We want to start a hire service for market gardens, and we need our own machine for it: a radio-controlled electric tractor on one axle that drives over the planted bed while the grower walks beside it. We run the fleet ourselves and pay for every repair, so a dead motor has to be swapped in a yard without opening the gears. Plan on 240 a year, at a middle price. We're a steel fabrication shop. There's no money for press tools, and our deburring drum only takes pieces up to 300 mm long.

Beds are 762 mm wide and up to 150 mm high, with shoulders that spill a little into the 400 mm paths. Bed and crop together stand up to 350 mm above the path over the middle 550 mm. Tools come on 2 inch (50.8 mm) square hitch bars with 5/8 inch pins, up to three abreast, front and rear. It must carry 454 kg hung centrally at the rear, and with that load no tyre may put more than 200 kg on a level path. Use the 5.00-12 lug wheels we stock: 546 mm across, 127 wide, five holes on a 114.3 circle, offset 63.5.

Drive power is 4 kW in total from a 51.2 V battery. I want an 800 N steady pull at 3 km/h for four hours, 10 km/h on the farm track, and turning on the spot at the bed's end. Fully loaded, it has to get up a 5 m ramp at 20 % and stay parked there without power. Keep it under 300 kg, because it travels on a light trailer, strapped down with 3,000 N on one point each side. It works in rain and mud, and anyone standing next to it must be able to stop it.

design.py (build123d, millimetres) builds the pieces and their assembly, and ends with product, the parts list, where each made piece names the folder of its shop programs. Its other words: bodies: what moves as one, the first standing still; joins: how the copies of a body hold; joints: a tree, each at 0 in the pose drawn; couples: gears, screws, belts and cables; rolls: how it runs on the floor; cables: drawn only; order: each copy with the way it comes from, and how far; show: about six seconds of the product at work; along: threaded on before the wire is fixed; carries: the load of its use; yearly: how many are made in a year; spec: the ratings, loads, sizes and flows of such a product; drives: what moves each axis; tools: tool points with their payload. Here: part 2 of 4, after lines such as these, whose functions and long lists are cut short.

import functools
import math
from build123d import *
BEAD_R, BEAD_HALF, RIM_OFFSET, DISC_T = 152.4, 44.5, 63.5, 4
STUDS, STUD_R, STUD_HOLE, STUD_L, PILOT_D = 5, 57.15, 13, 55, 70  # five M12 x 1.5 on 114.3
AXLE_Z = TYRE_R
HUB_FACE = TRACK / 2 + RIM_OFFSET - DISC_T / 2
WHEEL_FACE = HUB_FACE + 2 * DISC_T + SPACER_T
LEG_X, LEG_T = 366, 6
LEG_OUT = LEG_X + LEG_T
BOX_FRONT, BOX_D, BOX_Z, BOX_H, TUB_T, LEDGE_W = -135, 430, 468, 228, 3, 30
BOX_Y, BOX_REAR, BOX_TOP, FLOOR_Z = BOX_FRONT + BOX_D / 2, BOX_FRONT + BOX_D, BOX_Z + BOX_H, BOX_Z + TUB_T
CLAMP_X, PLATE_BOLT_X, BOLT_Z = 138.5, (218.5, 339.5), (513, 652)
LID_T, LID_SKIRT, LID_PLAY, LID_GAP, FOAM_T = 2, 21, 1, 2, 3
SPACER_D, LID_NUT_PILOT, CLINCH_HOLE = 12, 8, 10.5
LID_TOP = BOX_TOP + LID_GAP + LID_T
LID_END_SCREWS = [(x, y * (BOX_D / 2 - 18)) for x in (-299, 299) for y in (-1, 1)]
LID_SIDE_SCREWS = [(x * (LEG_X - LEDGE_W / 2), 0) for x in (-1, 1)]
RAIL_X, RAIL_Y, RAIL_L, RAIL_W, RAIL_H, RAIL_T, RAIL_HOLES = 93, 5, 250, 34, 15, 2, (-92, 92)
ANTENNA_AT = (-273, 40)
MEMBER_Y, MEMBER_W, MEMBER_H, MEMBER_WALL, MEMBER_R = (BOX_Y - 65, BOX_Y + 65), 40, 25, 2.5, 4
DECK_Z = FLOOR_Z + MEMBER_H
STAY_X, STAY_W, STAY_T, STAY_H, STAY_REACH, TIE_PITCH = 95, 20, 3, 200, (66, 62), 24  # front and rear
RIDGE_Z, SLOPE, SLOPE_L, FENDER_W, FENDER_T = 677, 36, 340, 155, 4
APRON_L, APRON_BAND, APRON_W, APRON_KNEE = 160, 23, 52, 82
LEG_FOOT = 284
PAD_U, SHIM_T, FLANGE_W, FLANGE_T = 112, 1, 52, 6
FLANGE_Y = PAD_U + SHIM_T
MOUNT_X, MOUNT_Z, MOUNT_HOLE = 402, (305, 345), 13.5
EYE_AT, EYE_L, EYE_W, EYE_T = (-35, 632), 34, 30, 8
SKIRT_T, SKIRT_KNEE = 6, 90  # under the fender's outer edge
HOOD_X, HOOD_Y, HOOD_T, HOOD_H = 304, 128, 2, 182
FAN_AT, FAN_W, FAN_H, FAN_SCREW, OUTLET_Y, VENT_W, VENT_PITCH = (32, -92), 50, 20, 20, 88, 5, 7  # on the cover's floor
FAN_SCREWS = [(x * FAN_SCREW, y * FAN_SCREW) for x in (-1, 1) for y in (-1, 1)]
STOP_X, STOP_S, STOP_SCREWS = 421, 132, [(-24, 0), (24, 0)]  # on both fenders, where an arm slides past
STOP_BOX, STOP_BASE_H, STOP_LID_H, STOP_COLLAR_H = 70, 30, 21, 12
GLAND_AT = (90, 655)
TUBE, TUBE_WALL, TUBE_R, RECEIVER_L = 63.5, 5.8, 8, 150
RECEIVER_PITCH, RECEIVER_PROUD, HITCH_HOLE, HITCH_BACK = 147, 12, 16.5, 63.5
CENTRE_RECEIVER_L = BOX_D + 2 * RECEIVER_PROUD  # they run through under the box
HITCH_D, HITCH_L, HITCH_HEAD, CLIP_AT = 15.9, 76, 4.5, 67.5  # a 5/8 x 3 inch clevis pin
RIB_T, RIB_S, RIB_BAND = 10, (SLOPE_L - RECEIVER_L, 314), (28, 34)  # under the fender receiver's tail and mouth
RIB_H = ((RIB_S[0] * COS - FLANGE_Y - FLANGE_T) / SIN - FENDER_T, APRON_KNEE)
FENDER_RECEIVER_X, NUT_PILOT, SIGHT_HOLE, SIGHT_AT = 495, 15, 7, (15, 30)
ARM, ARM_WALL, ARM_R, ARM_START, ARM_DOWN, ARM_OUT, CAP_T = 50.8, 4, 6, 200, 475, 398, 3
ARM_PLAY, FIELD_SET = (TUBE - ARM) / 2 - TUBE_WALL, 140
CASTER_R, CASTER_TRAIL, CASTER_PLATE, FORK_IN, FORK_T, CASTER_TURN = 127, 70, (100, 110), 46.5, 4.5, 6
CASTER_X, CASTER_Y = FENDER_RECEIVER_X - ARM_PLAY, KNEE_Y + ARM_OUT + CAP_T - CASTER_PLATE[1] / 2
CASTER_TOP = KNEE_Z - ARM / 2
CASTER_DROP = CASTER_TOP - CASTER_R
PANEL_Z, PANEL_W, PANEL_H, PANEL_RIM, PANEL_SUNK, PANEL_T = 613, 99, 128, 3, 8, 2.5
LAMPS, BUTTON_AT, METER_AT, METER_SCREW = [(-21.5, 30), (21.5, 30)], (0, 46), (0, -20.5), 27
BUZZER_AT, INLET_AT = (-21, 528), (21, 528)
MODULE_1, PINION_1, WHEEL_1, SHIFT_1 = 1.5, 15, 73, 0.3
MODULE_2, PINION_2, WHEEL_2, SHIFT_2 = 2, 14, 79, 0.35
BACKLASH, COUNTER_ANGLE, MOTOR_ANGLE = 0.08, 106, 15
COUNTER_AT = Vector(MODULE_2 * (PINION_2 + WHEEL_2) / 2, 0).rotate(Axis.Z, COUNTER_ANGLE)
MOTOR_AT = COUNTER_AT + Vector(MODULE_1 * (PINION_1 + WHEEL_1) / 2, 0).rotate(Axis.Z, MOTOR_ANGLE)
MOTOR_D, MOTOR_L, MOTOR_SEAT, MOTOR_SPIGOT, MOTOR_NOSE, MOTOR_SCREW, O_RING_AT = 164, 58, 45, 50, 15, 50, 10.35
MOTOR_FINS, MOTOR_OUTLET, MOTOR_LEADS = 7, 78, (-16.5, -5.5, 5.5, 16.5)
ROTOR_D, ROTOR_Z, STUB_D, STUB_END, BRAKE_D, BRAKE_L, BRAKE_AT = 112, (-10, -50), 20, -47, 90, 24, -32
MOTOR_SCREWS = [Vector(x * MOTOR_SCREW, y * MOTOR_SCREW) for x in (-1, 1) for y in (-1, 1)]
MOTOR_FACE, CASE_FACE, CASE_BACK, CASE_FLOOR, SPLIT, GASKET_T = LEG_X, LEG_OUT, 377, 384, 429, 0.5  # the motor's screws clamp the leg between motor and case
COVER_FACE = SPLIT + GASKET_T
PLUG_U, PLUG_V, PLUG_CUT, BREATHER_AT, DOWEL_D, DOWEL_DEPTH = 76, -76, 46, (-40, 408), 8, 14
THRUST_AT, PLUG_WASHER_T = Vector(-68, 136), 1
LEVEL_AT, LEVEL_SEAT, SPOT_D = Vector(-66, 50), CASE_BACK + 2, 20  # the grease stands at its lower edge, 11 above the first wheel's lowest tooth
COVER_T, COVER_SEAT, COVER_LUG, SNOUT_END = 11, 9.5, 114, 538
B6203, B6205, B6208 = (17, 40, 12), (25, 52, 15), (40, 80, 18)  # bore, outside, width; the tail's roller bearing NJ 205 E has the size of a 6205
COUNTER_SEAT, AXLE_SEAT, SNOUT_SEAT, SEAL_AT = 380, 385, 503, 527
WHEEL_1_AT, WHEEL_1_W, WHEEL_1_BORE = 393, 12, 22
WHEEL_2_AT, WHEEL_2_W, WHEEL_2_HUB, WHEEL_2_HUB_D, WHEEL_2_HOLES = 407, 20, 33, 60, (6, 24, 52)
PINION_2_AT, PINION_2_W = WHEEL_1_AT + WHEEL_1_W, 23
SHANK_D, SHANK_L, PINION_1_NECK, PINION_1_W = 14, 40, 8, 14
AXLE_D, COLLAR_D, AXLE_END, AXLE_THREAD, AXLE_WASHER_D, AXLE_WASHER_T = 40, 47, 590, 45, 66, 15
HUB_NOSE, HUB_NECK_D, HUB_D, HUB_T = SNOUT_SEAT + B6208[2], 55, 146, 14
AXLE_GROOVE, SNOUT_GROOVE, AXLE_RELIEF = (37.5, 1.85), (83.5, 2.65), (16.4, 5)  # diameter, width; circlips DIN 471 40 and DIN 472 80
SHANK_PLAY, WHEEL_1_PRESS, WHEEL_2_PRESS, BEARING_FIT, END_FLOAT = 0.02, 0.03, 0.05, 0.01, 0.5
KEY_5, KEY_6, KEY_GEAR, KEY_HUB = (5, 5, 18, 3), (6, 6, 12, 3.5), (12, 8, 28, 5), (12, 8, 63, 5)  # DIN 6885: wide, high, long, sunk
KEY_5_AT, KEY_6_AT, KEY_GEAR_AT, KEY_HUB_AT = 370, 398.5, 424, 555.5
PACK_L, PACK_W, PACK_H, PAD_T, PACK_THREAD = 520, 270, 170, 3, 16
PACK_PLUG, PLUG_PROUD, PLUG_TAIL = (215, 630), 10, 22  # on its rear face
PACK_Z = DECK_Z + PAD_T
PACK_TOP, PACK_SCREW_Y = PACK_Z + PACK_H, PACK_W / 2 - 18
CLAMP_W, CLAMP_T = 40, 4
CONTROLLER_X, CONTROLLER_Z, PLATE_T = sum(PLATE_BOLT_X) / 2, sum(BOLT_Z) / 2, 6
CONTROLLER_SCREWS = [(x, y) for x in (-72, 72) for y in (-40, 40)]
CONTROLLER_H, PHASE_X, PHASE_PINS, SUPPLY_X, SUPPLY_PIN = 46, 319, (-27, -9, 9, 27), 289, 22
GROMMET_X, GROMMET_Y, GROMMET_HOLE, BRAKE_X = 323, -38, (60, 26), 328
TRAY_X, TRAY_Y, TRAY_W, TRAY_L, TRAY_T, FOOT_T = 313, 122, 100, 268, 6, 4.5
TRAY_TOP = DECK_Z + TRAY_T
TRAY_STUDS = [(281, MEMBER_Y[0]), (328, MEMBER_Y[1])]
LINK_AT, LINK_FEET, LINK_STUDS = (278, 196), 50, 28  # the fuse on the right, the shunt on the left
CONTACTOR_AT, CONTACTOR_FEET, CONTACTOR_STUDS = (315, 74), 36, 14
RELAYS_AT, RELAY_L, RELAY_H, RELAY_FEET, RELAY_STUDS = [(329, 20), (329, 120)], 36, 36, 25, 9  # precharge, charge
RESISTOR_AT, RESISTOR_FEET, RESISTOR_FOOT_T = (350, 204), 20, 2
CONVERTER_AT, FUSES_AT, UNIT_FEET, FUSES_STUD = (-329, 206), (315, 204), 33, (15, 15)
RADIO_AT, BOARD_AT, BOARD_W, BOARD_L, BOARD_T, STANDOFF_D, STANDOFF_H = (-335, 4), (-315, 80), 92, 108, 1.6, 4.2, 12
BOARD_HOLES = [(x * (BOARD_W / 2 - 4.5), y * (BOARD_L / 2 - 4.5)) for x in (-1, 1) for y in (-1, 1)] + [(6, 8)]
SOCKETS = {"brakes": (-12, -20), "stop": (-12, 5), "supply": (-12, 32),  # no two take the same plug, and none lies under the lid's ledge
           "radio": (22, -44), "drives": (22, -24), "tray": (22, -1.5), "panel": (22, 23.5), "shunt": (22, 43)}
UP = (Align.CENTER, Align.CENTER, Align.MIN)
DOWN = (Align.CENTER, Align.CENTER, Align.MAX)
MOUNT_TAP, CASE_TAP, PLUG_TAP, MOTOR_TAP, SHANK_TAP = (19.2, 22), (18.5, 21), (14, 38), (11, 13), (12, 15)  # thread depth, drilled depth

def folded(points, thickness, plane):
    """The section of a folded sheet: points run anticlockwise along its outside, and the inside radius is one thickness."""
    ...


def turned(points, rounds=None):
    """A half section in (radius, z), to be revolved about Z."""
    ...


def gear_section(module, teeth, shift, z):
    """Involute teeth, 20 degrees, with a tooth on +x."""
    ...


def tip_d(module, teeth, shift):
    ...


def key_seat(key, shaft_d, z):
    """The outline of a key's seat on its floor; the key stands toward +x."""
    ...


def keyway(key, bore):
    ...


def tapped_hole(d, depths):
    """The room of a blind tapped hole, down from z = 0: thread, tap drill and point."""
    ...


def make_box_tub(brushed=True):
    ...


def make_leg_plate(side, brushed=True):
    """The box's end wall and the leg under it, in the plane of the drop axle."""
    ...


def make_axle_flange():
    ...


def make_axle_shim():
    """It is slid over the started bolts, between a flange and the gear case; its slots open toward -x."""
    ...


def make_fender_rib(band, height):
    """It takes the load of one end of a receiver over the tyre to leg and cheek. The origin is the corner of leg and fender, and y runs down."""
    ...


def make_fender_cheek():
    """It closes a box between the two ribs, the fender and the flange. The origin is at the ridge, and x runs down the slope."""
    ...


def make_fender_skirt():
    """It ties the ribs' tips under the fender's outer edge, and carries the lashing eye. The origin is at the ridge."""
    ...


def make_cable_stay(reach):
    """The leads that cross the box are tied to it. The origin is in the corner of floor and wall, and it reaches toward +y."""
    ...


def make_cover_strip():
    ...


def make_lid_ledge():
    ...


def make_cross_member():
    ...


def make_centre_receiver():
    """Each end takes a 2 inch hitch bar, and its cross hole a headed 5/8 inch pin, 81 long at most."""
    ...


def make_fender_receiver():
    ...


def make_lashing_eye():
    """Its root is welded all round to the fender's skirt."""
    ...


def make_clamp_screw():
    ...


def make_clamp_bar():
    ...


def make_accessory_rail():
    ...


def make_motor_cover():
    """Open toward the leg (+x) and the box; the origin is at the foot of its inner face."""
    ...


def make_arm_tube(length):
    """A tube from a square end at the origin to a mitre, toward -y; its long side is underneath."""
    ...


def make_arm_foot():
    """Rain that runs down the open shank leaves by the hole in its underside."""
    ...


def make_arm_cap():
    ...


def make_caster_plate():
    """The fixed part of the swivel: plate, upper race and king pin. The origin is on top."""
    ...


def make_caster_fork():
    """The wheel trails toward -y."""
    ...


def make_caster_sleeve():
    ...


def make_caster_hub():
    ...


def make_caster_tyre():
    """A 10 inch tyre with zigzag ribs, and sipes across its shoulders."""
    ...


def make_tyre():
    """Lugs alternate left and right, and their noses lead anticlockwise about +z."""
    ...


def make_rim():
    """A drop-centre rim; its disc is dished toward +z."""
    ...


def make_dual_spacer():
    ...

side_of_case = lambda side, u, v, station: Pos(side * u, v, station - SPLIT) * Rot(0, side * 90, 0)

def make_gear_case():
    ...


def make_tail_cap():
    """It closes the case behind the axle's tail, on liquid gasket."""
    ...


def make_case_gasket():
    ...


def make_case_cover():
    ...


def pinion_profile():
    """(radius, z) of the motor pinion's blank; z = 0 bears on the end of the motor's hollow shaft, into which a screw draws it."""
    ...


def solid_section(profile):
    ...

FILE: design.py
def make_motor_pinion():
    with BuildPart() as pinion:
        revolve(solid_section(pinion_profile()[:-2]))
        extrude(gear_section(MODULE_1, PINION_1, SHIFT_1, PINION_1_NECK), PINION_1_W, dir=(0, 0, 1))
        extrude(key_seat(KEY_5, SHANK_D, KEY_5_AT - CASE_FLOOR), 5, mode=Mode.SUBTRACT)
        with Locations(Pos(0, 0, -SHANK_L) * Rot(180, 0, 0)):
            add(tapped_hole(6, SHANK_TAP), mode=Mode.SUBTRACT)
    return pinion.part


def countershaft_profile():
    """z = 0 is the floor of its bearing seat in the case."""
    z = lambda station: station - COUNTER_SEAT
    journal, seat, tip = (B6203[0] + BEARING_FIT) / 2, (WHEEL_1_BORE + WHEEL_1_PRESS) / 2, tip_d(MODULE_2, PINION_2, SHIFT_2) / 2
    start, stop, shoulder, end = z(PINION_2_AT), z(PINION_2_AT) + PINION_2_W, z(COVER_FACE), z(COVER_FACE) + B6203[2]
    return [(journal - 1, 0), (journal, 1), (journal, B6203[2]), (seat - 0.5, B6203[2]), (seat, B6203[2] + 0.5), (seat, start), (tip, start),
            (tip, stop), (11, stop), (11, shoulder), (journal, shoulder), (journal, end - 1), (journal - 1, end)]


def make_countershaft():
    start = PINION_2_AT - COUNTER_SEAT
    with BuildPart() as shaft:
        revolve(solid_section([p for p in countershaft_profile() if p[0] < 12]))
        extrude(gear_section(MODULE_2, PINION_2, SHIFT_2, start), PINION_2_W, dir=(0, 0, 1))
        extrude(key_seat(KEY_6, WHEEL_1_BORE, KEY_6_AT - COUNTER_SEAT), 5, mode=Mode.SUBTRACT)
    return shaft.part


def bore_section(d, length):
    return solid_section([(d / 2 + 0.5, 0), (d / 2, 0.5), (d / 2, length - 0.5), (d / 2 + 0.5, length)])


def make_first_wheel():
    with BuildPart() as wheel:
        extrude(gear_section(MODULE_1, WHEEL_1, -SHIFT_1, 0), WHEEL_1_W, dir=(0, 0, 1))
        revolve(bore_section(WHEEL_1_BORE, WHEEL_1_W), mode=Mode.SUBTRACT)
        extrude(keyway(KEY_6, WHEEL_1_BORE), WHEEL_1_W, mode=Mode.SUBTRACT)
    return wheel.part


def make_final_wheel():
    count, d, radius = WHEEL_2_HOLES
    with BuildPart() as wheel:
        extrude(gear_section(MODULE_2, WHEEL_2, -SHIFT_2, 0), WHEEL_2_W, dir=(0, 0, 1))
        Cylinder(WHEEL_2_HUB_D / 2, WHEEL_2_HUB, align=UP)
        revolve(bore_section(AXLE_D, WHEEL_2_HUB), mode=Mode.SUBTRACT)
        extrude(keyway(KEY_GEAR, AXLE_D), WHEEL_2_HUB, mode=Mode.SUBTRACT)
        with PolarLocations(radius, count, 180 / count):
            Hole(d / 2)
    return wheel.part


def axle_profile():
    """Without its grooves; z = 0 is its tail end. The wheel bearing locates it, and the tail bearing floats."""
    z = lambda station: station - AXLE_SEAT
    journal, gear, bearing, hub = (B6205[0] + BEARING_FIT) / 2, (AXLE_D + WHEEL_2_PRESS) / 2, (AXLE_D + BEARING_FIT) / 2, (AXLE_D - 0.02) / 2
    collar, end = z(WHEEL_2_AT) + WHEEL_2_HUB, z(AXLE_END) + AXLE_THREAD
    return [(journal - 1, 0), (journal, 1), (journal, B6205[2]), (15.5, B6205[2]), (15.5, B6205[2] + 1), (gear - 1, B6205[2] + 1), (gear, B6205[2] + 2), (gear, collar),
            (COLLAR_D / 2, collar), (COLLAR_D / 2, z(SNOUT_SEAT)), (bearing, z(SNOUT_SEAT)), (bearing, z(HUB_NOSE)), (hub, z(HUB_NOSE)), (hub, z(AXLE_END) - 1),
            (hub - 1, z(AXLE_END)), (10, z(AXLE_END)), (10, end - 2), (8, end)]


def make_axle():
    z = lambda station: station - AXLE_SEAT
    with BuildPart() as axle:
        revolve(solid_section(axle_profile()))
        for (d, width), start, outside in ((AXLE_GROOVE, z(WHEEL_2_AT) - AXLE_GROOVE[1], 21), (AXLE_RELIEF, z(AXLE_END), 11)):
            revolve(turned([(d / 2, start), (outside, start), (outside, start + width), (d / 2, start + width)]), mode=Mode.SUBTRACT)
        for key, at in ((KEY_GEAR, KEY_GEAR_AT), (KEY_HUB, KEY_HUB_AT)):
            extrude(key_seat(key, AXLE_D, z(at)), 6, mode=Mode.SUBTRACT)
    return axle.part


def hub_profile():
    """z = 0 is the face that the wheels bear on; the seal's sleeve sits on the neck."""
    nose, end, neck, pilot = HUB_NOSE - HUB_FACE, WHEEL_FACE - HUB_FACE, HUB_NECK_D / 2, PILOT_D / 2
    return [(neck - 1.5, nose), (neck, nose + 1.5), (neck, -HUB_T - 10), (pilot, -HUB_T), (HUB_D / 2 - 1, -HUB_T), (HUB_D / 2, 1 - HUB_T),
            (HUB_D / 2, -1), (HUB_D / 2 - 1, 0), (pilot, 0), (pilot, end - 1), (pilot - 1, end)]


def make_wheel_hub():
    nose, length = HUB_NOSE - HUB_FACE, WHEEL_FACE - HUB_NOSE
    with BuildPart() as hub:
        revolve(solid_section(hub_profile()))
        revolve(Pos(0, 0, nose) * bore_section(AXLE_D, length), mode=Mode.SUBTRACT)
        extrude(Pos(0, 0, nose) * keyway(KEY_HUB, AXLE_D), length, mode=Mode.SUBTRACT)
        with PolarLocations(STUD_R, STUDS):
            Hole(STUD_HOLE / 2)
    return hub.part


def make_axle_washer():
    """It spans the hub's bore and stays flat under the nut's 85 kN."""
    with BuildPart() as washer:
        Cylinder(AXLE_WASHER_D / 2, AXLE_WASHER_T, align=UP)
        Hole(10.5)
    return washer.part


def make_motor():
    """A flat motor with ring fins. The flange is z = 0, the spigot with its O-ring groove points to +z, and the leads leave toward +y."""
    r, spigot, gap, well = MOTOR_D / 2, MOTOR_SPIGOT / 2 - 0.03, ROTOR_D / 2 + 0.5, BRAKE_D / 2 + 1
    groove, (front, back) = (O_RING_AT - 1.35, O_RING_AT + 1.35), ROTOR_Z
    with BuildPart() as motor:
        revolve(turned([(well, -MOTOR_L), (r - 2, -MOTOR_L), (r, 2 - MOTOR_L), (r, -1), (r - 1, 0), (spigot, 0), (spigot, groove[0]), (23.4, groove[0]), (23.4, groove[1]), (spigot, groove[1]),
                        (spigot, MOTOR_NOSE - 1), (spigot - 1, MOTOR_NOSE), (12.55, MOTOR_NOSE), (12.55, front), (gap, front), (gap, back), (well + 2.5, back), (well + 2.5, BRAKE_AT + 2),
                        (STUB_D / 2 + 0.05, BRAKE_AT + 2), (STUB_D / 2 + 0.05, BRAKE_AT), (well, BRAKE_AT)]))
        for top in (-6 - 7 * k for k in range(MOTOR_FINS)):
            with BuildSketch(Plane.XY.offset(top)):
                Circle(r + 1)
                Circle(r - 7, mode=Mode.SUBTRACT)
                with Locations(*MOTOR_SCREWS):
                    Circle(8, mode=Mode.SUBTRACT)
            extrude(amount=-4, mode=Mode.SUBTRACT)
        with Locations((0, MOTOR_OUTLET - 5, -MOTOR_L)):  # the leads' outlet, on a flat
            Box(MOTOR_D, 20, 31.5, align=(Align.CENTER, Align.MIN, Align.MIN), mode=Mode.SUBTRACT)
        with Locations((0, MOTOR_OUTLET - 5, GROMMET_X - MOTOR_FACE)):
            Box(48, 10, 24)
        with Locations(*[at + Vector(0, 0, -MOTOR_SEAT) for at in MOTOR_SCREWS]):
            Cylinder(3.3, MOTOR_SEAT, align=UP, mode=Mode.SUBTRACT)
            Cylinder(5.5, MOTOR_L - MOTOR_SEAT, align=DOWN, mode=Mode.SUBTRACT)
    return motor.part


def make_motor_rotor():
    """A magnet ring on a web. Its hollow shaft is bored and keyed for a shank pinion, and the brake's disc sits on its stub."""
    nose, out, ring, web = CASE_FLOOR - MOTOR_FACE, ROTOR_D / 2, ROTOR_D / 2 - 7, BRAKE_AT + 2.1
    front, back = ROTOR_Z[0] - 0.1, ROTOR_Z[1] + 0.1
    with BuildPart() as rotor:
        revolve(turned([(3.3, STUB_END), (STUB_D / 2, STUB_END), (STUB_D / 2, web), (ring, web), (ring, back), (out, back), (out, front), (ring, front), (ring, web + 5), (12.5, web + 5),
                        (12.5, nose), (SHANK_D / 2, nose), (SHANK_D / 2, nose - SHANK_L - 2), (3.3, nose - SHANK_L - 2)]))
        extrude(Pos(0, 0, nose - SHANK_L) * keyway(KEY_5, SHANK_D), SHANK_L, mode=Mode.SUBTRACT)
    return rotor.part


def make_motor_brake():
    """Springs shut it and its coil opens it. It lies in the motor's well; two screws in its back free it for towing."""
    r, back = BRAKE_D / 2, BRAKE_AT - BRAKE_L
    with BuildPart() as brake:
        revolve(turned([(STUB_D / 2 + 0.1, BRAKE_AT), (r, BRAKE_AT), (r, BRAKE_AT - 7), (r - 3, BRAKE_AT - 7), (r - 3, BRAKE_AT - 8), (r, BRAKE_AT - 8), (r, back + 1), (r - 1, back), (STUB_D / 2 + 0.1, back)]))
        with BuildSketch(Plane.XY.offset(back)):
            with PolarLocations(r - 9, 2):
                RegularPolygon(2, 6, major_radius=False)
        extrude(amount=3, mode=Mode.SUBTRACT)
    return brake.part


def make_fan():
    """It blows toward +z."""
    with BuildPart() as fan:
        with BuildSketch():
            RectangleRounded(FAN_W, FAN_W, 4)
            Circle(FAN_W / 2 - 1.5, mode=Mode.SUBTRACT)
            with Locations(*FAN_SCREWS):
                Circle(2.2, mode=Mode.SUBTRACT)
        extrude(amount=FAN_H)
        with Locations((0, 0, FAN_H)):
            Cylinder(12, FAN_H - 2, align=DOWN)
            with PolarLocations(0, 2, 45, 180):  # struts
                Box(FAN_W, 2.5, 2, align=DOWN)
        with Locations((0, 0, FAN_H / 2)):
            with PolarLocations(16.5, 5):
                Box(11, 12, 1, rotation=(45, 0, 0))
    return fan.part


# ---------------------------------------------------------------- inside the box


def make_controller_plate():
    with BuildPart() as plate:
        with BuildSketch():
            RectangleRounded(160, 168, 6)
        extrude(amount=PLATE_T)
        with GridLocations(PLATE_BOLT_X[1] - PLATE_BOLT_X[0], BOLT_Z[1] - BOLT_Z[0], 2, 2):
            Hole(CLINCH_HOLE / 2)
        with Locations(*CONTROLLER_SCREWS):
            Hole(2.5)
    return plate.part


def make_pack_clamp():
    """The origin lies on the box's wall, level with the pack's top; it reaches over the pack toward +y."""
    screw = BOX_D / 2 - TUB_T - PACK_SCREW_Y
    with BuildPart() as clamp:
        extrude(folded([(screw + 14, CLAMP_T), (0, CLAMP_T), (0, BOLT_Z[0] - 14 - PACK_TOP)], CLAMP_T, Plane.YZ), CLAMP_W / 2, both=True)
        with Locations(*[Pos(0, 0, z - PACK_TOP) * Rot(90, 0, 0) for z in BOLT_Z]):
            Hole(CLINCH_HOLE / 2)
        with Locations((0, screw)):
            Hole(4.5)
    return clamp.part


def make_pack_pad():
    with BuildPart() as pad:
        Box(PACK_L - 20, MEMBER_W - 8, PAD_T, align=UP)
    return pad.part


def feet(at, half):
    return [(at[0], at[1] - half), (at[0], at[1] + half)]


def feet_across(at, half):
    return [(at[0] - half, at[1]), (at[0] + half, at[1])]


SWITCH_FEET = feet_across(CONTACTOR_AT, CONTACTOR_FEET) + [p for at in RELAYS_AT for p in feet_across(at, RELAY_FEET)]


def tray_holes(side):
    """(x, y) in the tractor, and diameter; those of 3, 4 and 5 are tapped."""
    holes = [((side * x, y), 8) for x, y in TRAY_STUDS] + [(p, 5) for p in feet((side * LINK_AT[0], LINK_AT[1]), LINK_FEET)]
    holes += [(p, 4) for p in feet(FUSES_AT if side > 0 else CONVERTER_AT, UNIT_FEET)]
    if side > 0:
        return holes + [(p, 5) for p in SWITCH_FEET] + [(p, 3) for p in feet(RESISTOR_AT, RESISTOR_FEET)]
    return holes + [((BOARD_AT[0] + x, BOARD_AT[1] + y), STANDOFF_D) for x, y in BOARD_HOLES]


def make_tray(side):
    with BuildPart() as tray:
        with BuildSketch():
            RectangleRounded(TRAY_W, TRAY_L, 6)
        extrude(amount=TRAY_T)
        for (x, y), d in tray_holes(side):
            with Locations((x - side * TRAY_X, y - TRAY_Y)):
                Hole(d / 2)
    return tray.part


def make_mixer_board():
    with BuildPart() as board:
        Box(BOARD_W, BOARD_L, BOARD_T, align=UP)
        with Locations(*BOARD_HOLES):
            Hole(1.6)
    return board.part


def terminal(d, height):
    """A stud with its lug and nut."""
    with BuildPart() as stud:
        Cylinder(d / 2, height, align=UP)
        Cylinder(d, height / 2, align=UP)
        with BuildSketch(Plane.XY.offset(height / 2)):
            RegularPolygon(0.9 * d, 6)
        extrude(amount=height / 3)
    return stud.part


def make_battery_pack():
    with BuildPart() as pack:
        with BuildSketch():
            RectangleRounded(PACK_L, PACK_W, 8)
        extrude(amount=PACK_H)
        chamfer(pack.edges().group_by(Axis.Z)[-1], 2)
        with BuildSketch(Plane.XY.offset(PACK_H - 26)):  # the seam of its lid
            Rectangle(PACK_L, PACK_W)
            RectangleRounded(PACK_L - 3, PACK_W - 3, 7, mode=Mode.SUBTRACT)
        extrude(amount=2, mode=Mode.SUBTRACT)
        with Locations(*[(s * (PACK_L / 2 - 50), 0, PACK_H) for s in (-1, 1)]):  # sunk handles
            Box(56, 120, 30, align=DOWN, mode=Mode.SUBTRACT)
            Box(16, 120, 10, align=DOWN)
        with Locations(*[(s * PACK_PLUG[0], PACK_W / 2 + PLUG_PROUD, PACK_PLUG[1] - PACK_Z) for s in (-1, 1)]):  # its touch-safe plugs are drawn in their sockets
            Cylinder(11, 2 * PLUG_PROUD, rotation=(90, 0, 0))
            Cylinder(7, PLUG_TAIL, align=DOWN)
        with Locations((0, 0, PACK_H)):
            with GridLocations(2 * CLAMP_X, 2 * PACK_SCREW_Y, 2, 2):
                Cylinder(4, PACK_THREAD, align=DOWN, mode=Mode.SUBTRACT)
    return pack.part


def make_controller():
    with BuildPart() as unit:
        with BuildSketch():
            RectangleRounded(156, 108, 4)
        extrude(amount=5)
        with BuildSketch():
            RectangleRounded(128, 104, 5)
        extrude(amount=CONTROLLER_H)
        with Locations((-39, 0, CONTROLLER_H)):
            with GridLocations(6, 0, 9, 1):
                Box(2, 96, 11, align=UP)
        phase, supply = PHASE_X - CONTROLLER_X, SUPPLY_X - CONTROLLER_X
        with Locations(*[(phase, y, CONTROLLER_H) for y in PHASE_PINS[1:]], *[(supply, s * SUPPLY_PIN, CONTROLLER_H) for s in (-1, 1)]):
            add(terminal(6, 9))
        with Locations((phase, PHASE_PINS[0], CONTROLLER_H), (supply, 0, CONTROLLER_H)):  # sockets for Hall sensors and signals
            Box(16, 10, 9, align=UP)
        with Locations(*CONTROLLER_SCREWS):
            Hole(2.75)
    return unit.part


def make_link(element):
    """An insulating base with two M8 studs and a fuse or a shunt between them."""
    with BuildPart() as link:
        with BuildSketch():
            RectangleRounded(28, 2 * LINK_FEET + 14, 4)
        extrude(amount=FOOT_T)
        Box(28, 2 * LINK_STUDS + 22, 18, align=UP)
        with Locations((0, 0, 18)):
            Box(18, 2 * LINK_STUDS, 3, align=UP)
            Box(*element, align=UP)
            with Locations(*feet((0, 0), LINK_STUDS)):
                add(terminal(8, 24))
        with Locations(*feet((0, 0), LINK_FEET)):
            Hole(2.75)
    return link.part


def make_fuse_block():
    """Three strip fuses side by side, on M5 studs; a bar joins the front studs of the two toward +x."""
    pitch, half = FUSES_STUD
    with BuildPart() as block:
        with BuildSketch():
            RectangleRounded(3 * pitch - 1, 2 * UNIT_FEET + 12, 4)
        extrude(amount=FOOT_T)
        Box(3 * pitch - 1, 2 * half + 18, 16, align=UP)
        with Locations((0, 0, 16)):
            with GridLocations(pitch, 0, 2, 1):
                Box(2, 2 * half + 18, 7, align=UP)
            with Locations((pitch / 2, -half)):
                Box(pitch, 8, 3, align=UP)
            with GridLocations(pitch, 0, 3, 1):
                Box(10, 16, 7, align=UP)
                with Locations(*feet((0, 0), half)):
                    add(terminal(5, 12))
        with Locations(*feet((0, 0), UNIT_FEET)):
            Hole(2.25)
    return block.part


def make_contactor():
    with BuildPart() as contactor:
        with BuildSketch():
            SlotOverall(2 * CONTACTOR_FEET + 16, 22)
        extrude(amount=FOOT_T)
        Cylinder(27, 58, align=UP)
        with Locations((0, 0, 58)):
            Box(3, 44, 6, align=UP)
            with Locations(*feet_across((0, 0), CONTACTOR_STUDS)):
                add(terminal(8, 20))
        with Locations((0, -29, 24)):  # coil socket
            Box(14, 12, 9)
        with Locations(*feet_across((0, 0), CONTACTOR_FEET)):
            Hole(2.75)
    return contactor.part


def make_relay():
    """Its coil's lead leaves toward +x."""
    with BuildPart() as relay:
        with BuildSketch():
            RectangleRounded(2 * RELAY_FEET + 12, 16, 4)
        extrude(amount=FOOT_T)
        with BuildSketch():
            RectangleRounded(RELAY_L, 28, 3)
        extrude(amount=RELAY_H)
        with Locations(*[(x, y, RELAY_H) for x, y in feet_across((0, 0), RELAY_STUDS)]):
            add(terminal(5, 12))
        with Locations(*feet_across((0, 0), RELAY_FEET)):
            Hole(2.75)
    return relay.part


def make_finned_unit(width, half, height, foot, hole):
    """A potted unit in a ribbed aluminium case, with a foot at each end."""
    with BuildPart() as unit:
        Box(width, 2 * half + 2.2 * hole, foot, align=UP)
        Box(width, 2 * half - 2.4 * hole, height, align=UP)
        with Locations((0, 0, height)):
            with GridLocations(5, 0, int(width / 5) - 1, 1):
                Box(2, 2 * half - 2.4 * hole - 16, height / 5, align=DOWN, mode=Mode.SUBTRACT)
        with Locations(*feet((0, 0), half)):
            Hole(hole / 2)
    return unit.part


def make_radio():
    with BuildPart() as radio:
        Box(46, 26, 15, align=UP)
        chamfer(radio.edges().group_by(Axis.Z)[-1], 1.5)
    return radio.part


def make_grommet():
    length, width = GROMMET_HOLE
    with BuildPart() as grommet:
        for grow, z, height in ((5, -2, 2), (0, 0, TUB_T), (5, TUB_T, 2)):
            with BuildSketch(Plane.XY.offset(z)):
                SlotOverall(length + grow, width + grow, rotation=90)
                SlotOverall(length - 6, width - 6, rotation=90, mode=Mode.SUBTRACT)
            extrude(amount=height)
    return grommet.part


# ---------------------------------------------------------------- bought fittings that show


def make_panel_device(head_d, head_h, neck_d, length, edge):
    """A lamp, button, buzzer or antenna: its head stands on z = 0, its threaded neck goes through the panel."""
    with BuildPart() as device:
        revolve(solid_section([(neck_d / 2 - 1, -length), (neck_d / 2 - 1, -14), (neck_d / 2, -14), (neck_d / 2, 0), (head_d / 2, 0), (head_d / 2, head_h)]))
        fillet(device.edges().group_by(Axis.Z)[-1], edge)
    return device.part


def make_charge_inlet():
    with BuildPart() as inlet:
        add(make_panel_device(36, 12, 28, 42, 2))
        with Locations((3, -18, 8), (0, 17, 8)):  # the cap's tab and strap
            Cylinder(5, 3, align=UP)
    return inlet.part


def make_battery_switch():
    """z = 0 bears on the back of the panel."""
    with BuildPart() as switch:
        with BuildSketch():
            RectangleRounded(68, 68, 6)
        extrude(amount=-11)
        Cylinder(29, 42, align=DOWN)
        revolve(solid_section([(29, 0), (29, 12), (27, 14)]))
        with Locations(*[Pos(s * 15, 0, -42) * Rot(180, 0, 0) for s in (-1, 1)]):
            add(terminal(8, 20))
        with GridLocations(2 * METER_SCREW, 2 * METER_SCREW, 2, 2):
            Cylinder(2, 11, align=DOWN, mode=Mode.SUBTRACT)
    return switch.part


def make_switch_knob():
    with BuildPart() as knob:
        revolve(turned([(19.5, 0), (26, 0), (25, 12), (19.5, 12)]))
        with PolarLocations(25, 8):
            Box(4, 6, 10, align=UP)
    return knob.part


def make_switch_display():
    with BuildPart() as display:
        Cylinder(19.5, 11, align=UP)
    return display.part


def make_stop_base():
    with BuildPart() as base:
        with BuildSketch():
            RectangleRounded(STOP_BOX, STOP_BOX, 6)
        extrude(amount=STOP_BASE_H)
        with Locations(Pos(0, STOP_BOX / 2, 15) * Rot(-90, 0, 0)):  # gland
            Cylinder(8, 14, align=UP)
        with Locations(*STOP_SCREWS):
            Cylinder(2, 9, align=UP, mode=Mode.SUBTRACT)
    return base.part


def make_stop_lid():
    with BuildPart() as lid:
        with BuildSketch():
            RectangleRounded(STOP_BOX, STOP_BOX, 6)
        extrude(amount=STOP_LID_H)
        fillet(lid.edges().group_by(Axis.Z)[-1], 2)
        with Locations((0, 0, STOP_LID_H)):
            with GridLocations(56, 56, 2, 2):  # its four sunk screws
                Cylinder(3.8, 4, align=DOWN, mode=Mode.SUBTRACT)
                with Locations((0, 0, -4)):
                    Cone(3, 2, 3, align=UP)
    return lid.part


def make_stop_collar():
    with BuildPart() as collar:
        revolve(solid_section([(14.5, 0), (14.5, STOP_COLLAR_H - 2), (12, STOP_COLLAR_H)]))
    return collar.part


def make_stop_button():
    with BuildPart() as button:
        revolve(turned([(0, 0), (11, 0), (11, 4), (15, 6), (15, 13), (19.5, 14), (19.5, 19), (0, 21)], {6: 3}))
    return button.part


def make_gland():
    with BuildPart() as gland:
        revolve(turned([(2.5, -8), (6, -8), (6, 5.5), (8.4, 5.5), (8.4, 16), (6, 22), (2.5, 22)]))
        with BuildSketch():
            RegularPolygon(7.5, 6, major_radius=False)
            Circle(2.5, mode=Mode.SUBTRACT)
        extrude(amount=3.5)
    return gland.part


def make_breather():
    with BuildPart() as breather:
        revolve(turned([(1.5, -8), (5, -8), (5, 10), (8, 10), (8, 15), (6, 17), (0, 17), (0, 12), (1.5, 12)]))
        with BuildSketch(Plane.XY.offset(1)):
            RegularPolygon(7, 6, major_radius=False)
            Circle(1.5, mode=Mode.SUBTRACT)
        extrude(amount=5)
    return breather.part


# ---------------------------------------------------------------- standard parts

HEX = {5: (8, 3.5), 6: (10, 4), 8: (13, 5.3), 10: (16, 6.4), 12: (18, 7.5)}  # across flats, height


def hexagon(flats, height):
    with BuildPart() as prism:
        with BuildSketch():
            RegularPolygon(flats / 2, 6, major_radius=False)
        extrude(amount=height)
        edge = 0.06 * flats
        revolve(solid_section([(flats / 2, 0), (0.58 * flats, edge), (0.58 * flats, height - edge), (flats / 2, height)]), mode=Mode.INTERSECT)
    return prism.part

def shank(d, length):
    return [(d / 2 - 0.5, -length), (d / 2, 0.5 - length), (d / 2, 0)]


def make_hex_bolt(d, length):
    with BuildPart() as bolt:
        revolve(solid_section(shank(d, length)))
        add(hexagon(*HEX[d]))
    return bolt.part


def make_round_screw(d, length, head_d, head_h, edge, socket):
    """Cap, button and pan heads differ in the radius of their edge."""
    with BuildPart() as screw:
        revolve(turned([(0, -length), *shank(d, length), (head_d / 2, 0), (head_d / 2, head_h), (0, head_h)], {5: edge}))
        with BuildSketch(Plane.XY.offset(head_h)):
            RegularPolygon(socket / 2, 6, major_radius=False)
        extrude(amount=-0.55 * head_h, mode=Mode.SUBTRACT)
    return screw.part


def make_nut(d, flats, height, collar=0, pilot=0):
    """A lock nut has a collar, a weld nut a pilot."""
    with BuildPart() as nut:
        add(hexagon(flats, height))
        if collar:
            with Locations((0, 0, height)):
                Cone(0.47 * flats, 0.4 * flats, collar, align=UP)
        if pilot:
            Cylinder(pilot / 2, 1.2, align=DOWN)
        Hole(d / 2)
    return nut.part


def make_flange_nut(d, flats, height, flange):
    with BuildPart() as nut:
        add(hexagon(flats, height))
        revolve(solid_section([(flange / 2, 0), (flange / 2, 1.8), (flats / 2 - 1, 3.6)]))
        Hole(d / 2)
    return nut.part


def make_wheel_stud():
    """z = 0 is under its head."""
    knurl = (STUD_HOLE + 0.09) / 2
    with BuildPart() as stud:
        revolve(solid_section([(5, -STUD_L), (6, 1 - STUD_L), (6, 1 - HUB_T), (knurl, 2 - HUB_T), (knurl, 0), (10, 0), (10, 3), (9, 4)]))
    return stud.part


def make_hitch_pin():
    """z = 0 is under its head. It is short enough to be lined up between two receivers."""
    r = HITCH_D / 2
    with BuildPart() as pin:
        revolve(solid_section([(r - 2, -HITCH_L), (r, 3 - HITCH_L), (r, 0), (11, 0), (11, HITCH_HEAD - 1), (10, HITCH_HEAD)]))
        with Locations(Pos(0, 0, -CLIP_AT) * Rot(90, 0, 0)):
            Hole(2)
    return pin.part


def make_hitch_clip():
    """Its straight leg lies in the pin's hole, along y, and its wavy leg presses on the pin."""
    with BuildPart() as clip:
        with BuildLine() as path:
            FilletPolyline((0, -16), (0, 42), (17, 42), (17, 24), (6, 12), (10.3, 0), (6, -12), (12, -20), radius=5)
        with BuildSketch(Plane.XZ.offset(16)):
            Circle(1.75)
        sweep(path=path.line)
    return clip.part


def make_clinch_nut():
    collar = (CLINCH_HOLE + 0.09) / 2
    with BuildPart() as nut:
        revolve(turned([(4, -1.4), (collar, -1.4), (collar, 0), (6.35, 0), (6.35, 5.5), (4, 5.5)]))
    return nut.part


def make_weld_stud():
    with BuildPart() as stud:
        revolve(solid_section([(3.75, 0), (3.75, 0.8), (3, 0.8), (3, 17.5), (2.5, 18)]))
    return stud.part


def make_ring(bore, outside, height, eased=0):
    with BuildPart() as ring:
        Cylinder(outside / 2, height, align=UP)
        Hole(bore / 2)
        if eased:
            chamfer(ring.edges().filter_by(GeomType.CIRCLE).filter_by(lambda edge: abs(2 * edge.radius - eased) < 0.01), 0.6)
    return ring.part


def make_bearing_rings(bore, outside, width, track=0):
    """The outer ring comes with its balls. Where a track's depth is given, they run in a groove of the inner ring and hold it lengthways."""
    between = bore + 0.32 * (outside - bore)
    inner, outer = make_ring(bore, between, width, bore), make_ring(between, outside, width, outside)
    if not track:
        return inner, outer
    low, high, middle = between / 2 - track, between / 2 + 1, width / 2
    balls = turned([(low, middle - 2), (high, middle - 3 - track), (high, middle + 3 + track), (low, middle + 2)])
    with BuildPart() as grooved:
        add(inner)
        revolve(balls, mode=Mode.SUBTRACT)
    with BuildPart() as filled:
        add(outer)
        revolve(balls)
    return grooved.part, filled.part


def make_circlip(bore, outside, thickness):
    with BuildPart() as clip:
        add(make_ring(bore, outside, thickness))
        Box(6, outside, thickness, align=(Align.CENTER, Align.MIN, Align.MIN), mode=Mode.SUBTRACT)
    return clip.part


def make_shaft_seal():
    """The cassette's fixed part; its lips run on the sleeve."""
    lip, out = HUB_NECK_D / 2 + 1, B6208[1] / 2
    with BuildPart() as seal:
        revolve(turned([(out, 0), (out, 10), (lip, 10), (lip, 9), (lip + 1.5, 7), (lip, 3), (lip, 2), (lip + 3.5, 1), (lip + 3.5, 7.5), (out - 2.5, 7.5), (out - 2.5, 0)]))
    return seal.part


def make_seal_sleeve():
    """The cassette's hardened track, and the slinger that covers the snout's mouth."""
    bore, track, slinger = (HUB_NECK_D - 0.08) / 2, HUB_NECK_D / 2 + 1, SNOUT_END - SEAL_AT + 1
    with BuildPart() as sleeve:
        revolve(turned([(bore, 0), (track, 0), (track, slinger), (46, slinger), (46, slinger + 1), (bore + 0.6, slinger + 1), (bore, slinger)]))
    return sleeve.part


def make_o_ring():
    with BuildPart() as ring:
        Torus(24.5, 1)
    return ring.part


def make_key(key, shaft_d):
    """It lies as in its shaft, about z = 0."""
    with BuildPart() as bar:
        extrude(key_seat(key, shaft_d, 0), key[1])
    return bar.part


def make_dowel():
    with BuildPart() as dowel:
        Cylinder(DOWEL_D / 2, 20, align=UP)
        chamfer(dowel.edges().filter_by(GeomType.CIRCLE), 0.8)
    return dowel.part


# ---------------------------------------------------------------- places

SIDES = (-1, 1)  # left, right
HALF_TURN, FLIP = Rot(0, 0, 180), Rot(180, 0, 0)


def meshed(turn, toward, wheel, pinion):
    """How a pinion stands that lies in the direction toward from a wheel."""
    return toward + 180 + 180 / pinion - (turn - toward) * wheel / pinion


COUNTER_TURN = meshed(0, COUNTER_ANGLE, WHEEL_2, PINION_2)
MOTOR_TURN = meshed(COUNTER_TURN, MOTOR_ANGLE, WHEEL_1, PINION_1)


def drive(side, station, at=(0, 0), turn=0):
    """A place in a drop axle; z points outward. The left one is the right one turned round."""
    u, v = tuple(at)[:2]
    return Plane((0, 0, AXLE_Z), (0, side, 0), (side, 0, 0)).location * Pos(u, v, station) * Rot(0, 0, turn)


def facing(x, y, z, way):
    """Upright on a wall, with z toward way * y."""
    return Plane((x, y, z), (-way, 0, 0), (0, way, 0)).location


def both_sides(*places):
    """Places on the right, after their copies on the left."""
    return [HALF_TURN * p for p in places] + list(places)


def circle(radius, count):
    return [Vector(radius, 0).rotate(Axis.Z, 360 * k / count) for k in range(count)]


FRONT_SLOPE = Pos(0, 0, RIDGE_Z) * Rot(SLOPE, 0, 0)
FRONT_RECEIVERS = [FRONT_SLOPE * Pos(s * FENDER_RECEIVER_X, RECEIVER_L / 2 - SLOPE_L, TUBE / 2) * Rot(0, 90 - 90 * s, 0) for s in SIDES]
FENDER_RECEIVERS = FRONT_RECEIVERS + [HALF_TURN * p for p in FRONT_RECEIVERS[::-1]]
UNDER_SLOPES = [turn * FRONT_SLOPE for turn in (Rot(0, 0, 0), HALF_TURN)]
RIBS = [[p * Plane((s * LEG_OUT, -at - (s > 0) * RIB_T, -FENDER_T), (s, 0, 0), (0, s, 0)).location for p in UNDER_SLOPES for s in SIDES] for at in RIB_S]
CHEEKS = [p * Plane((s * (LEG_OUT + APRON_W) - (s > 0) * FENDER_T, 0, 0), (0, -1, 0), (1, 0, 0)).location for p in UNDER_SLOPES for s in SIDES]
SKIRTS = both_sides(Plane((LEG_OUT + FENDER_W - SKIRT_T, 0, RIDGE_Z), (0, 1, 0), (1, 0, 0)).location)
EYES = [Pos(s * (LEG_OUT + FENDER_W), *EYE_AT) * Rot(0, 90 - 90 * s, 0) for s in SIDES]
HOODS = both_sides(Pos(HOOD_X, 0, LEG_FOOT))
FANS = [p * Pos(*FAN_AT, HOOD_T) for p in HOODS]
CLAMPS = [p * Rot(0, 90, 0) * Pos(0, 0, ARM / 2 - ARM_PLAY) for p in FENDER_RECEIVERS]
CENTRE_RECEIVERS = [Pos(k * RECEIVER_PITCH, BOX_Y, BOX_Z - TUBE / 2) for k in (-1, 0, 1)]
HITCH_PIN = CENTRE_RECEIVERS[1] * Pos(-TUBE / 2, CENTRE_RECEIVER_L / 2 - HITCH_BACK) * Rot(0, -90, 0) * Rot(0, 0, 90)  # kept in the middle receiver's rear hole
# Both stand on the ground only for parking. For field work the front arm is set FIELD_SET further in, so that the tractor stands on its drive wheels and one caster.
# For a load behind the box a third arm, which comes with the tractor and is left undrawn, goes into the right rear receiver, and the front one stays. Two arms on one side cross over the ridge, so only one of them goes more than 185 in.
ARMS = [Pos(-CASTER_X, 0, 0), Pos(-CASTER_X, 0, 0) * HALF_TURN]
SWIVELS = [Pos(-CASTER_X, end * CASTER_Y, CASTER_TOP) for end in (-1, 1)]
FORKS = [SWIVELS[0] * Rot(0, 0, CASTER_TURN), SWIVELS[1]]
CASTER_AXLES = [p * Pos(0, -CASTER_TRAIL, -CASTER_DROP) * Rot(0, 90, 0) for p in FORKS]
OUTER_WHEEL = WHEEL_FACE - DISC_T / 2 + RIM_OFFSET
PANEL = facing(0, BOX_FRONT, PANEL_Z, -1)
PANEL_FLOOR, PANEL_BACK = PANEL * Pos(0, 0, -PANEL_SUNK), PANEL * Pos(0, 0, -PANEL_SUNK - PANEL_T)
BUZZER, INLET = [facing(x, BOX_FRONT, z, -1) for x, z in (BUZZER_AT, INLET_AT)]
STOPS = [FRONT_SLOPE * Pos(s * STOP_X, -STOP_S) for s in SIDES]
PLATES = [facing(s * CONTROLLER_X, BOX_FRONT + TUB_T, CONTROLLER_Z, 1) * Rot(0, 0, 90 + 90 * s) for s in SIDES]
PLATE_BOLTS = [facing(s * x, BOX_FRONT, z, -1) for s in SIDES for x in PLATE_BOLT_X for z in BOLT_Z]
CLAMP_BOLTS = [facing(s * CLAMP_X, BOX_Y + end * BOX_D / 2, z, end) for end in (-1, 1) for s in SIDES for z in BOLT_Z]
RAIL_BOLTS = [(s * RAIL_X, RAIL_Y + h) for s in SIDES for h in RAIL_HOLES]
MOUNT_BOLTS = both_sides(*[facing(MOUNT_X, end * (FLANGE_Y + FLANGE_T), z, end) for end in (-1, 1) for z in MOUNT_Z])
PLUGS = [drive(s, SPLIT) * side_of_case(end, PLUG_U, PLUG_V, MOUNT_X) for s in SIDES for end in (-1, 1)]
LEVEL_PLUGS = [drive(s, LEVEL_SEAT, LEVEL_AT) * FLIP for s in SIDES]
LID_SCREWS = [Pos(x, BOX_Y + y, BOX_TOP) for x, y in LID_END_SCREWS + LID_SIDE_SCREWS]
STUD_PLACES = [Pos(s * x, y, DECK_Z) for s in SIDES for x, y in TRAY_STUDS]
on_tray = lambda at, height=0: Pos(at[0], at[1], TRAY_TOP + height)
FUSE_AT, SHUNT_AT = LINK_AT, (-LINK_AT[0], LINK_AT[1])


# ---------------------------------------------------------------- wiring


def lead(d, colour, *corners):
    """A cable on the frame through corners, which are rounded to over three diameters."""
    path = [Vector(p) for p in corners]
    ways = [(b - a).normalized() for a, b in zip(path, path[1:])]
    through, radius = [(path[0], ways[0])], 3.2 * d
    for corner, a, b in zip(path[1:], ways, ways[1:]):
        half = math.radians(a.get_angle(b)) / 2
        reach, bulge = radius * math.tan(half), radius / math.cos(half) - radius
        through += [(corner - a * reach, a), (corner + (b - a).normalized() * bulge, (a + b).normalized()), (corner + b * reach, b)]
    through.append((path[-1], ways[-1]))
    return {"d": d, "finish": colour + " rubber", "through": [["frame", list(p), list(way)] for p, way in through]}


def harness():
    """Every lead, from terminal to terminal."""
    lug, front, heavy, rear = TRAY_TOP + 26, -63, -74, 238  # the height of the trays' lugs, and the lanes along the stays, which leave the pack clamps free
    pin_y, switch_y, panel_y, meter_z = BOX_FRONT + TUB_T + PLATE_T + CONTROLLER_H + 4, -76, -84, PANEL_Z + METER_AT[1]
    link = lambda side, end, up=0: (side * LINK_AT[0], LINK_AT[1] + end * LINK_STUDS, lug + up)
    contact = lambda end, up=0: (CONTACTOR_AT[0] + end * CONTACTOR_STUDS, CONTACTOR_AT[1], TRAY_TOP + 64 + up)
    low, high, plug_y = CONTROLLER_Z - SUPPLY_PIN, CONTROLLER_Z + SUPPLY_PIN, BOX_Y + PACK_W / 2 + PLUG_PROUD
    socket = lambda name, along=0, z=DECK_Z + STANDOFF_H + BOARD_T: (BOARD_AT[0] + SOCKETS[name][0], BOARD_AT[1] + SOCKETS[name][1] + along, z)
    forward = lambda name, along, z: [socket(name, along), socket(name, along, z), (socket(name)[0], front, z)]
    at_height = lambda point, z: (*point[:2], z)
    arch = lambda a, b, z: [a, at_height(a, z), at_height(b, z), b]
    cables = []
    for s, colour in ((-1, "black"), (1, "red")):  # the pack to shunt and fuse
        cables.append(lead(10, colour, (s * PACK_PLUG[0], plug_y, PACK_PLUG[1] - PLUG_TAIL), (s * PACK_PLUG[0], plug_y, lug), link(s, 1)))
    cables += [
        lead(10, "red", link(1, -1), (276, 10, lug), (276, heavy, 508), (75, heavy, 508), (75, switch_y, meter_z), (15, switch_y, meter_z)),
        lead(10, "red", (-15, switch_y, meter_z), (-75, switch_y, meter_z), (-75, heavy, 488), (344, heavy, 488), (344, -24, 545), (344, 10, contact(1)[2]), contact(1)),
        lead(10, "red", contact(-1), (296, 45, contact(-1)[2]), (SUPPLY_X, -10, low), (SUPPLY_X, pin_y, low)),
        lead(10, "red", contact(-1, 10), (322, rear, 590), (-274, rear, 590), (-274, 20, high), (-SUPPLY_X, -40, high), (-SUPPLY_X, pin_y, high)),
        lead(10, "black", link(-1, -1), (-272, 120, lug), (-272, 20, low), (-SUPPLY_X, -40, low), (-SUPPLY_X, pin_y, low)),
        lead(10, "black", link(-1, -1, 11), (-LINK_AT[0], rear, 575), (306, rear, 575), (SUPPLY_X, 100, high), (SUPPLY_X, pin_y, high)),
    ]
    motor_z, fan_y, fan_z = AXLE_Z + MOTOR_AT.Y, FAN_AT[1] + FAN_W / 2, LEG_FOOT + HOOD_T + FAN_H / 2
    left_outlet, right_outlet = motor_z + MOTOR_OUTLET, MOTOR_AT.X - MOTOR_OUTLET
    for s in SIDES:  # three phases and the Hall lead from each motor
        colours = ("blue", "green", "yellow", "grey")[::s]
        for step, pin, colour in zip(MOTOR_LEADS, PHASE_PINS, colours):
            x, y, top, swing = s * PHASE_X, GROMMET_Y + step, CONTROLLER_Z + pin, 41
            start = [(x, y, left_outlet)] if s < 0 else [(x, right_outlet, motor_z + step), (x, y - swing, motor_z + step), (x, y - swing, BOX_Z + 1 - swing), (x, y, BOX_Z + 1)]
            cables.append(lead(6 if colour == "grey" else 7, colour, *start, (x, y, top), (x, pin_y - 1, top)))
    cables += [  # brakes and fans
        lead(4, "brown", *arch(socket("brakes", -4), (-BRAKE_X, GROMMET_Y, left_outlet), 545)),
        lead(4, "brown", *forward("brakes", 4, 622), (BRAKE_X, front, 622), (BRAKE_X, GROMMET_Y, 600), (BRAKE_X, GROMMET_Y, 458), (BRAKE_X, -56, 440), (BRAKE_X, -56, motor_z), (BRAKE_X, right_outlet, motor_z)),
        lead(3, "grey", (-BRAKE_X, 24 - MOTOR_AT.X, left_outlet - 2.5), (-BRAKE_X, 54, left_outlet - 2.5), (-BRAKE_X, 54, fan_z), (-BRAKE_X, -fan_y, fan_z)),
        lead(3, "grey", (BRAKE_X, right_outlet + 2.5, motor_z - 24), (BRAKE_X, right_outlet + 2.5, fan_z), (BRAKE_X, fan_y, fan_z)),
    ]
    to_stop = lambda k: [(SIDES[k] * STOP_X, *GLAND_AT), (SIDES[k] * STOP_X, -5, 686)] + [(STOPS[k] * Pos(0, y, 15)).position for y in (72, STOP_BOX / 2 + 14)]
    fuses = lambda way, end, z=TRAY_TOP + 24: (FUSES_AT[0] + way * FUSES_STUD[0], FUSES_AT[1] + end * FUSES_STUD[1], z)
    relay = lambda k, end: (RELAYS_AT[k][0] + end * RELAY_STUDS, RELAYS_AT[k][1], TRAY_TOP + RELAY_H + 4)
    relay_coil = lambda k, x=None, z=520: (x or RELAYS_AT[k][0] + RELAY_L / 2, RELAYS_AT[k][1], z)
    converter = lambda x, end: (CONVERTER_AT[0] + x, CONVERTER_AT[1] + end * 24, TRAY_TOP + 30)
    resistor = lambda end: (RESISTOR_AT[0], RESISTOR_AT[1] + end * 12, TRAY_TOP + 16)
    inlet = lambda x, z: (INLET_AT[0] + x, -93, INLET_AT[1] + z)
    coil, radio, aerial = (CONTACTOR_AT[0], CONTACTOR_AT[1] - 31.5, TRAY_TOP + 28.5), (RADIO_AT[0] + 17, RADIO_AT[1], TRAY_TOP + 15), (RADIO_AT[0] - 17, RADIO_AT[1], TRAY_TOP + 15)
    cables += [  # signals and 12 V
        lead(4, "grey", socket("drives", -5), socket("drives", -5, CONTROLLER_Z), (-SUPPLY_X, -20, CONTROLLER_Z), (-SUPPLY_X, pin_y + 4, CONTROLLER_Z)),
        lead(4, "grey", *forward("drives", 5, 617), (273, front, 617), (273, front, CONTROLLER_Z), (SUPPLY_X, pin_y + 4, CONTROLLER_Z)),
        lead(4, "brown", *forward("tray", -6, 627), (coil[0], front, 627), at_height(coil, 627), coil),
        lead(3, "brown", *forward("tray", -1, 631.5), (357, front, 631.5), relay_coil(0, 357, 631.5), relay_coil(0, 357), relay_coil(0)),
        lead(3, "brown", inlet(9, 0), (INLET_AT[0] + 9, front, INLET_AT[1]), (361, front, 520), relay_coil(1, 361), relay_coil(1)),
        lead(5, "black", socket("stop", 5), socket("stop", 5, GLAND_AT[1]), *to_stop(0)),
        lead(5, "black", *forward("stop", -2, 641), (345, front, 641), (335, *GLAND_AT), *to_stop(1)),
        *[lead(3, "grey", socket("panel", along), socket("panel", along, z), (-283, 75, z), (-283, front, z), (end[0], front, z), end)
          for along, z, end in ((-10, BUZZER_AT[1], (BUZZER_AT[0], -95, BUZZER_AT[1])), (-5, BUZZER_AT[1] + 4, inlet(-7, 4)))],
        *[lead(3, "grey", *forward("panel", along, z), (x, front, z), (x, panel_y, PANEL_Z + y)) for along, z, (x, y) in ((0, 646.5, LAMPS[0]), (5, 651, LAMPS[1]), (10, 659, BUTTON_AT))],
        lead(3, "grey", *arch(socket("radio"), radio, 536)),
        lead(3, "black", aerial, at_height(aerial, 570), (aerial[0], 170, 580), (aerial[0], 170, 620), (aerial[0], ANTENNA_AT[1], 630), (aerial[0], ANTENNA_AT[1], 668), (*ANTENNA_AT, 668), (*ANTENNA_AT, LID_TOP - 18)),  # its slack lets the lid rise
        lead(3, "grey", socket("shunt"), socket("shunt", 0, 526), (-297, LINK_AT[1], 526), (-LINK_AT[0] - 8, LINK_AT[1], 524)),
        lead(4, "grey", *arch(socket("supply"), converter(-21, -1), 552)),
        lead(2, "grey", fuses(-1, 1), (296, rear - 2, 550), (-304, rear - 2, 550), (-304, 100, 540), socket("tray", 8, 535), socket("tray", 8)),
    ]
    cables += [  # the fused branches
        *[lead(7, "red", contact(end), (fuses(end, -1)[0], 150, contact(end)[2]), fuses(end, -1)) for end in (-1, 1)],
        lead(3, "red", fuses(0, 1), (FUSES_AT[0], rear - 2, 556), (converter(-21, 1)[0], rear - 2, 556), converter(-21, 1)),
        lead(3, "black", link(-1, -1, 6), (-300, 172, 560), at_height(converter(-9, 1), 550), converter(-9, 1)),
        lead(3, "red", fuses(0, 1), (FUSES_AT[0] + 5, rear, lug), (361, rear, lug), (361, 40, 542), relay(0, 1)),
        lead(3, "red", relay(0, -1), (324, 38, 550), (351, 42, 550), at_height(resistor(-1), 550), resistor(-1)),
        lead(3, "red", resistor(1), (RESISTOR_AT[0], 228, 540), (312, 228, 536), fuses(-1, 1)),
        lead(5, "red", inlet(2, 6), (INLET_AT[0] + 2, front, INLET_AT[1] + 6), (268, front, 545), (268, RELAYS_AT[1][1], 548), relay(1, -1)),
        lead(5, "red", relay(1, 1), (342, 150, 546), (342, 205, 546), fuses(1, 1)),
        lead(5, "black", inlet(2, -7), (INLET_AT[0] + 2, front, INLET_AT[1] - 7), (-235, front, INLET_AT[1] - 7), (-SUPPLY_X, pin_y, INLET_AT[1] - 7), (-SUPPLY_X, pin_y, low)),
        lead(2, "black", (0, -83, meter_z - 22), (0, -74, meter_z - 22), (4, -74, INLET_AT[1] - 3), inlet(-6, -3)),
    ]
    return cables


if __name__ == "__main__":
    fender_receiver, centre_receiver, flange, strip, ledge, member = make_fender_receiver(), make_centre_receiver(), make_axle_flange(), make_cover_strip(), make_lid_ledge(), make_cross_member()
    eye, clamp_screw, clamp_bar, hood, rail = make_lashing_eye(), make_clamp_screw(), make_clamp_bar(), make_motor_cover(), make_accessory_rail()
    cheek, skirt, shim, stays = make_fender_cheek(), make_fender_skirt(), make_axle_shim(), [make_cable_stay(reach) for reach in STAY_REACH]
    tail_rib, mouth_rib = (make_fender_rib(band, height) for band, height in zip(RIB_BAND, RIB_H))
    brake, fan, relay, tail_cap, seal_sleeve, axle_washer = make_motor_brake(), make_fan(), make_relay(), make_tail_cap(), make_seal_sleeve(), make_axle_washer()
    arm_down, arm_out, arm_cap = make_arm_tube(ARM_DOWN), make_arm_foot(), make_arm_cap()
    caster_plate, fork, sleeve, caster_hub, caster_tyre = make_caster_plate(), make_caster_fork(), make_caster_sleeve(), make_caster_hub(), make_caster_tyre()
    tyre, rim, spacer, hub, axle = make_tyre(), make_rim(), make_dual_spacer(), make_wheel_hub(), make_axle()
    case, cover, gasket, motor, rotor = make_gear_case(), make_case_cover(), make_case_gasket(), make_motor(), make_motor_rotor()
    pinion, countershaft, first_wheel, final_wheel = make_motor_pinion(), make_countershaft(), make_first_wheel(), make_final_wheel()
    plate, controller, pack_clamp, pad, grommet = make_controller_plate(), make_controller(), make_pack_clamp(), make_pack_pad(), make_grommet()
    (inner_6203, outer_6203), (inner_6205, outer_6205), (inner_6208, outer_6208) = make_bearing_rings(*B6203), make_bearing_rings(*B6205), make_bearing_rings(*B6208, track=2)
    key_5, key_6, key_gear, key_hub = make_key(KEY_5, SHANK_D), make_key(KEY_6, WHEEL_1_BORE), make_key(KEY_GEAR, AXLE_D), make_key(KEY_HUB, AXLE_D)
    shaft_clip, bore_clip = make_circlip(AXLE_GROOVE[0], 46.3, 1.75), make_circlip(72, SNOUT_GROOVE[0], 2.5)
    seal, o_ring, dowel, breather, lamp = make_shaft_seal(), make_o_ring(), make_dowel(), make_breather(), make_panel_device(29, 10, 22, 44, 3)
    mount_bolt, case_bolt, plug, caster_bolt, hood_screw, bolt_6 = (make_hex_bolt(*size) for size in ((12, 25), (8, 25), (10, 12), (12, 120), (5, 10), (6, 12)))
    clamp_bolt, plate_bolt, corner_bolt = (make_round_screw(8, length, 14, 4.4, 4, 5) for length in (16, 20, 20))
    lid_screw, fan_screw, wheel_stud = make_round_screw(6, 16, 10.5, 3.3, 3, 4), make_round_screw(4, 30, 7.6, 2.2, 2, 2.5), make_wheel_stud()
    motor_screw, draw_screw = (make_round_screw(6, length, 10, 6, 0.6, 5) for length in (60, 35))
    pan_3, pan_4, pan_5 = make_round_screw(3, 6, 5.6, 2.4, 1.4, 2), make_round_screw(4, 12, 8, 3.1, 1.8, 2.5), make_round_screw(5, 10, 9.5, 3.7, 2.2, 3)
    weld_nut, lid_nut, clinch_nut, stud = make_nut(12, 19, 10, pilot=NUT_PILOT - 0.2), make_nut(6, 11, 5, pilot=LID_NUT_PILOT - 0.2), make_clinch_nut(), make_weld_stud()
    lock_nut_4, lock_nut_6, lock_nut_12 = make_nut(4, 7, 3.2, 1.8), make_nut(6, 10, 5.2, 1.8), make_nut(12, 18, 10.8, 3.6)
    axle_nut, wheel_nut = make_nut(20, 30, 16, 4), make_flange_nut(12, 18, 12, 26)
    nut_22, nut_16, standoff = make_ring(22, 27, 6), make_ring(16, 20, 4), make_ring(3, STANDOFF_D, STANDOFF_H)
    stop_base, stop_lid, stop_collar, stop_button, gland = make_stop_base(), make_stop_lid(), make_stop_collar(), make_stop_button(), make_gland()
    mount_washer, box_washer = make_ring(13, 24, 2.5), make_ring(8.4, 24, 2)
    plug_washer, lid_spacer, tray_washer = make_ring(10.2, 14, PLUG_WASHER_T), make_ring(6.4, SPACER_D, LID_GAP), make_ring(6.4, 12, 1.6)
    counter_seats = [drive(s, at, COUNTER_AT) for s in SIDES for at in (COUNTER_SEAT, COVER_FACE)]
    outward, inward = Plane((0, 0, AXLE_Z), (0, 1, 0), (1, 0, 0)).location, Plane((0, 0, AXLE_Z), (0, -1, 0), (-1, 0, 0)).location

    assembly = Compound(children=[
        Pos(0, BOX_Y, BOX_Z) * make_box_tub(),  # Box tub-1
        drive(1, -LEG_OUT) * make_leg_plate(-1),  # Left leg plate-1
        drive(1, LEG_X) * make_leg_plate(1),  # Right leg plate-1
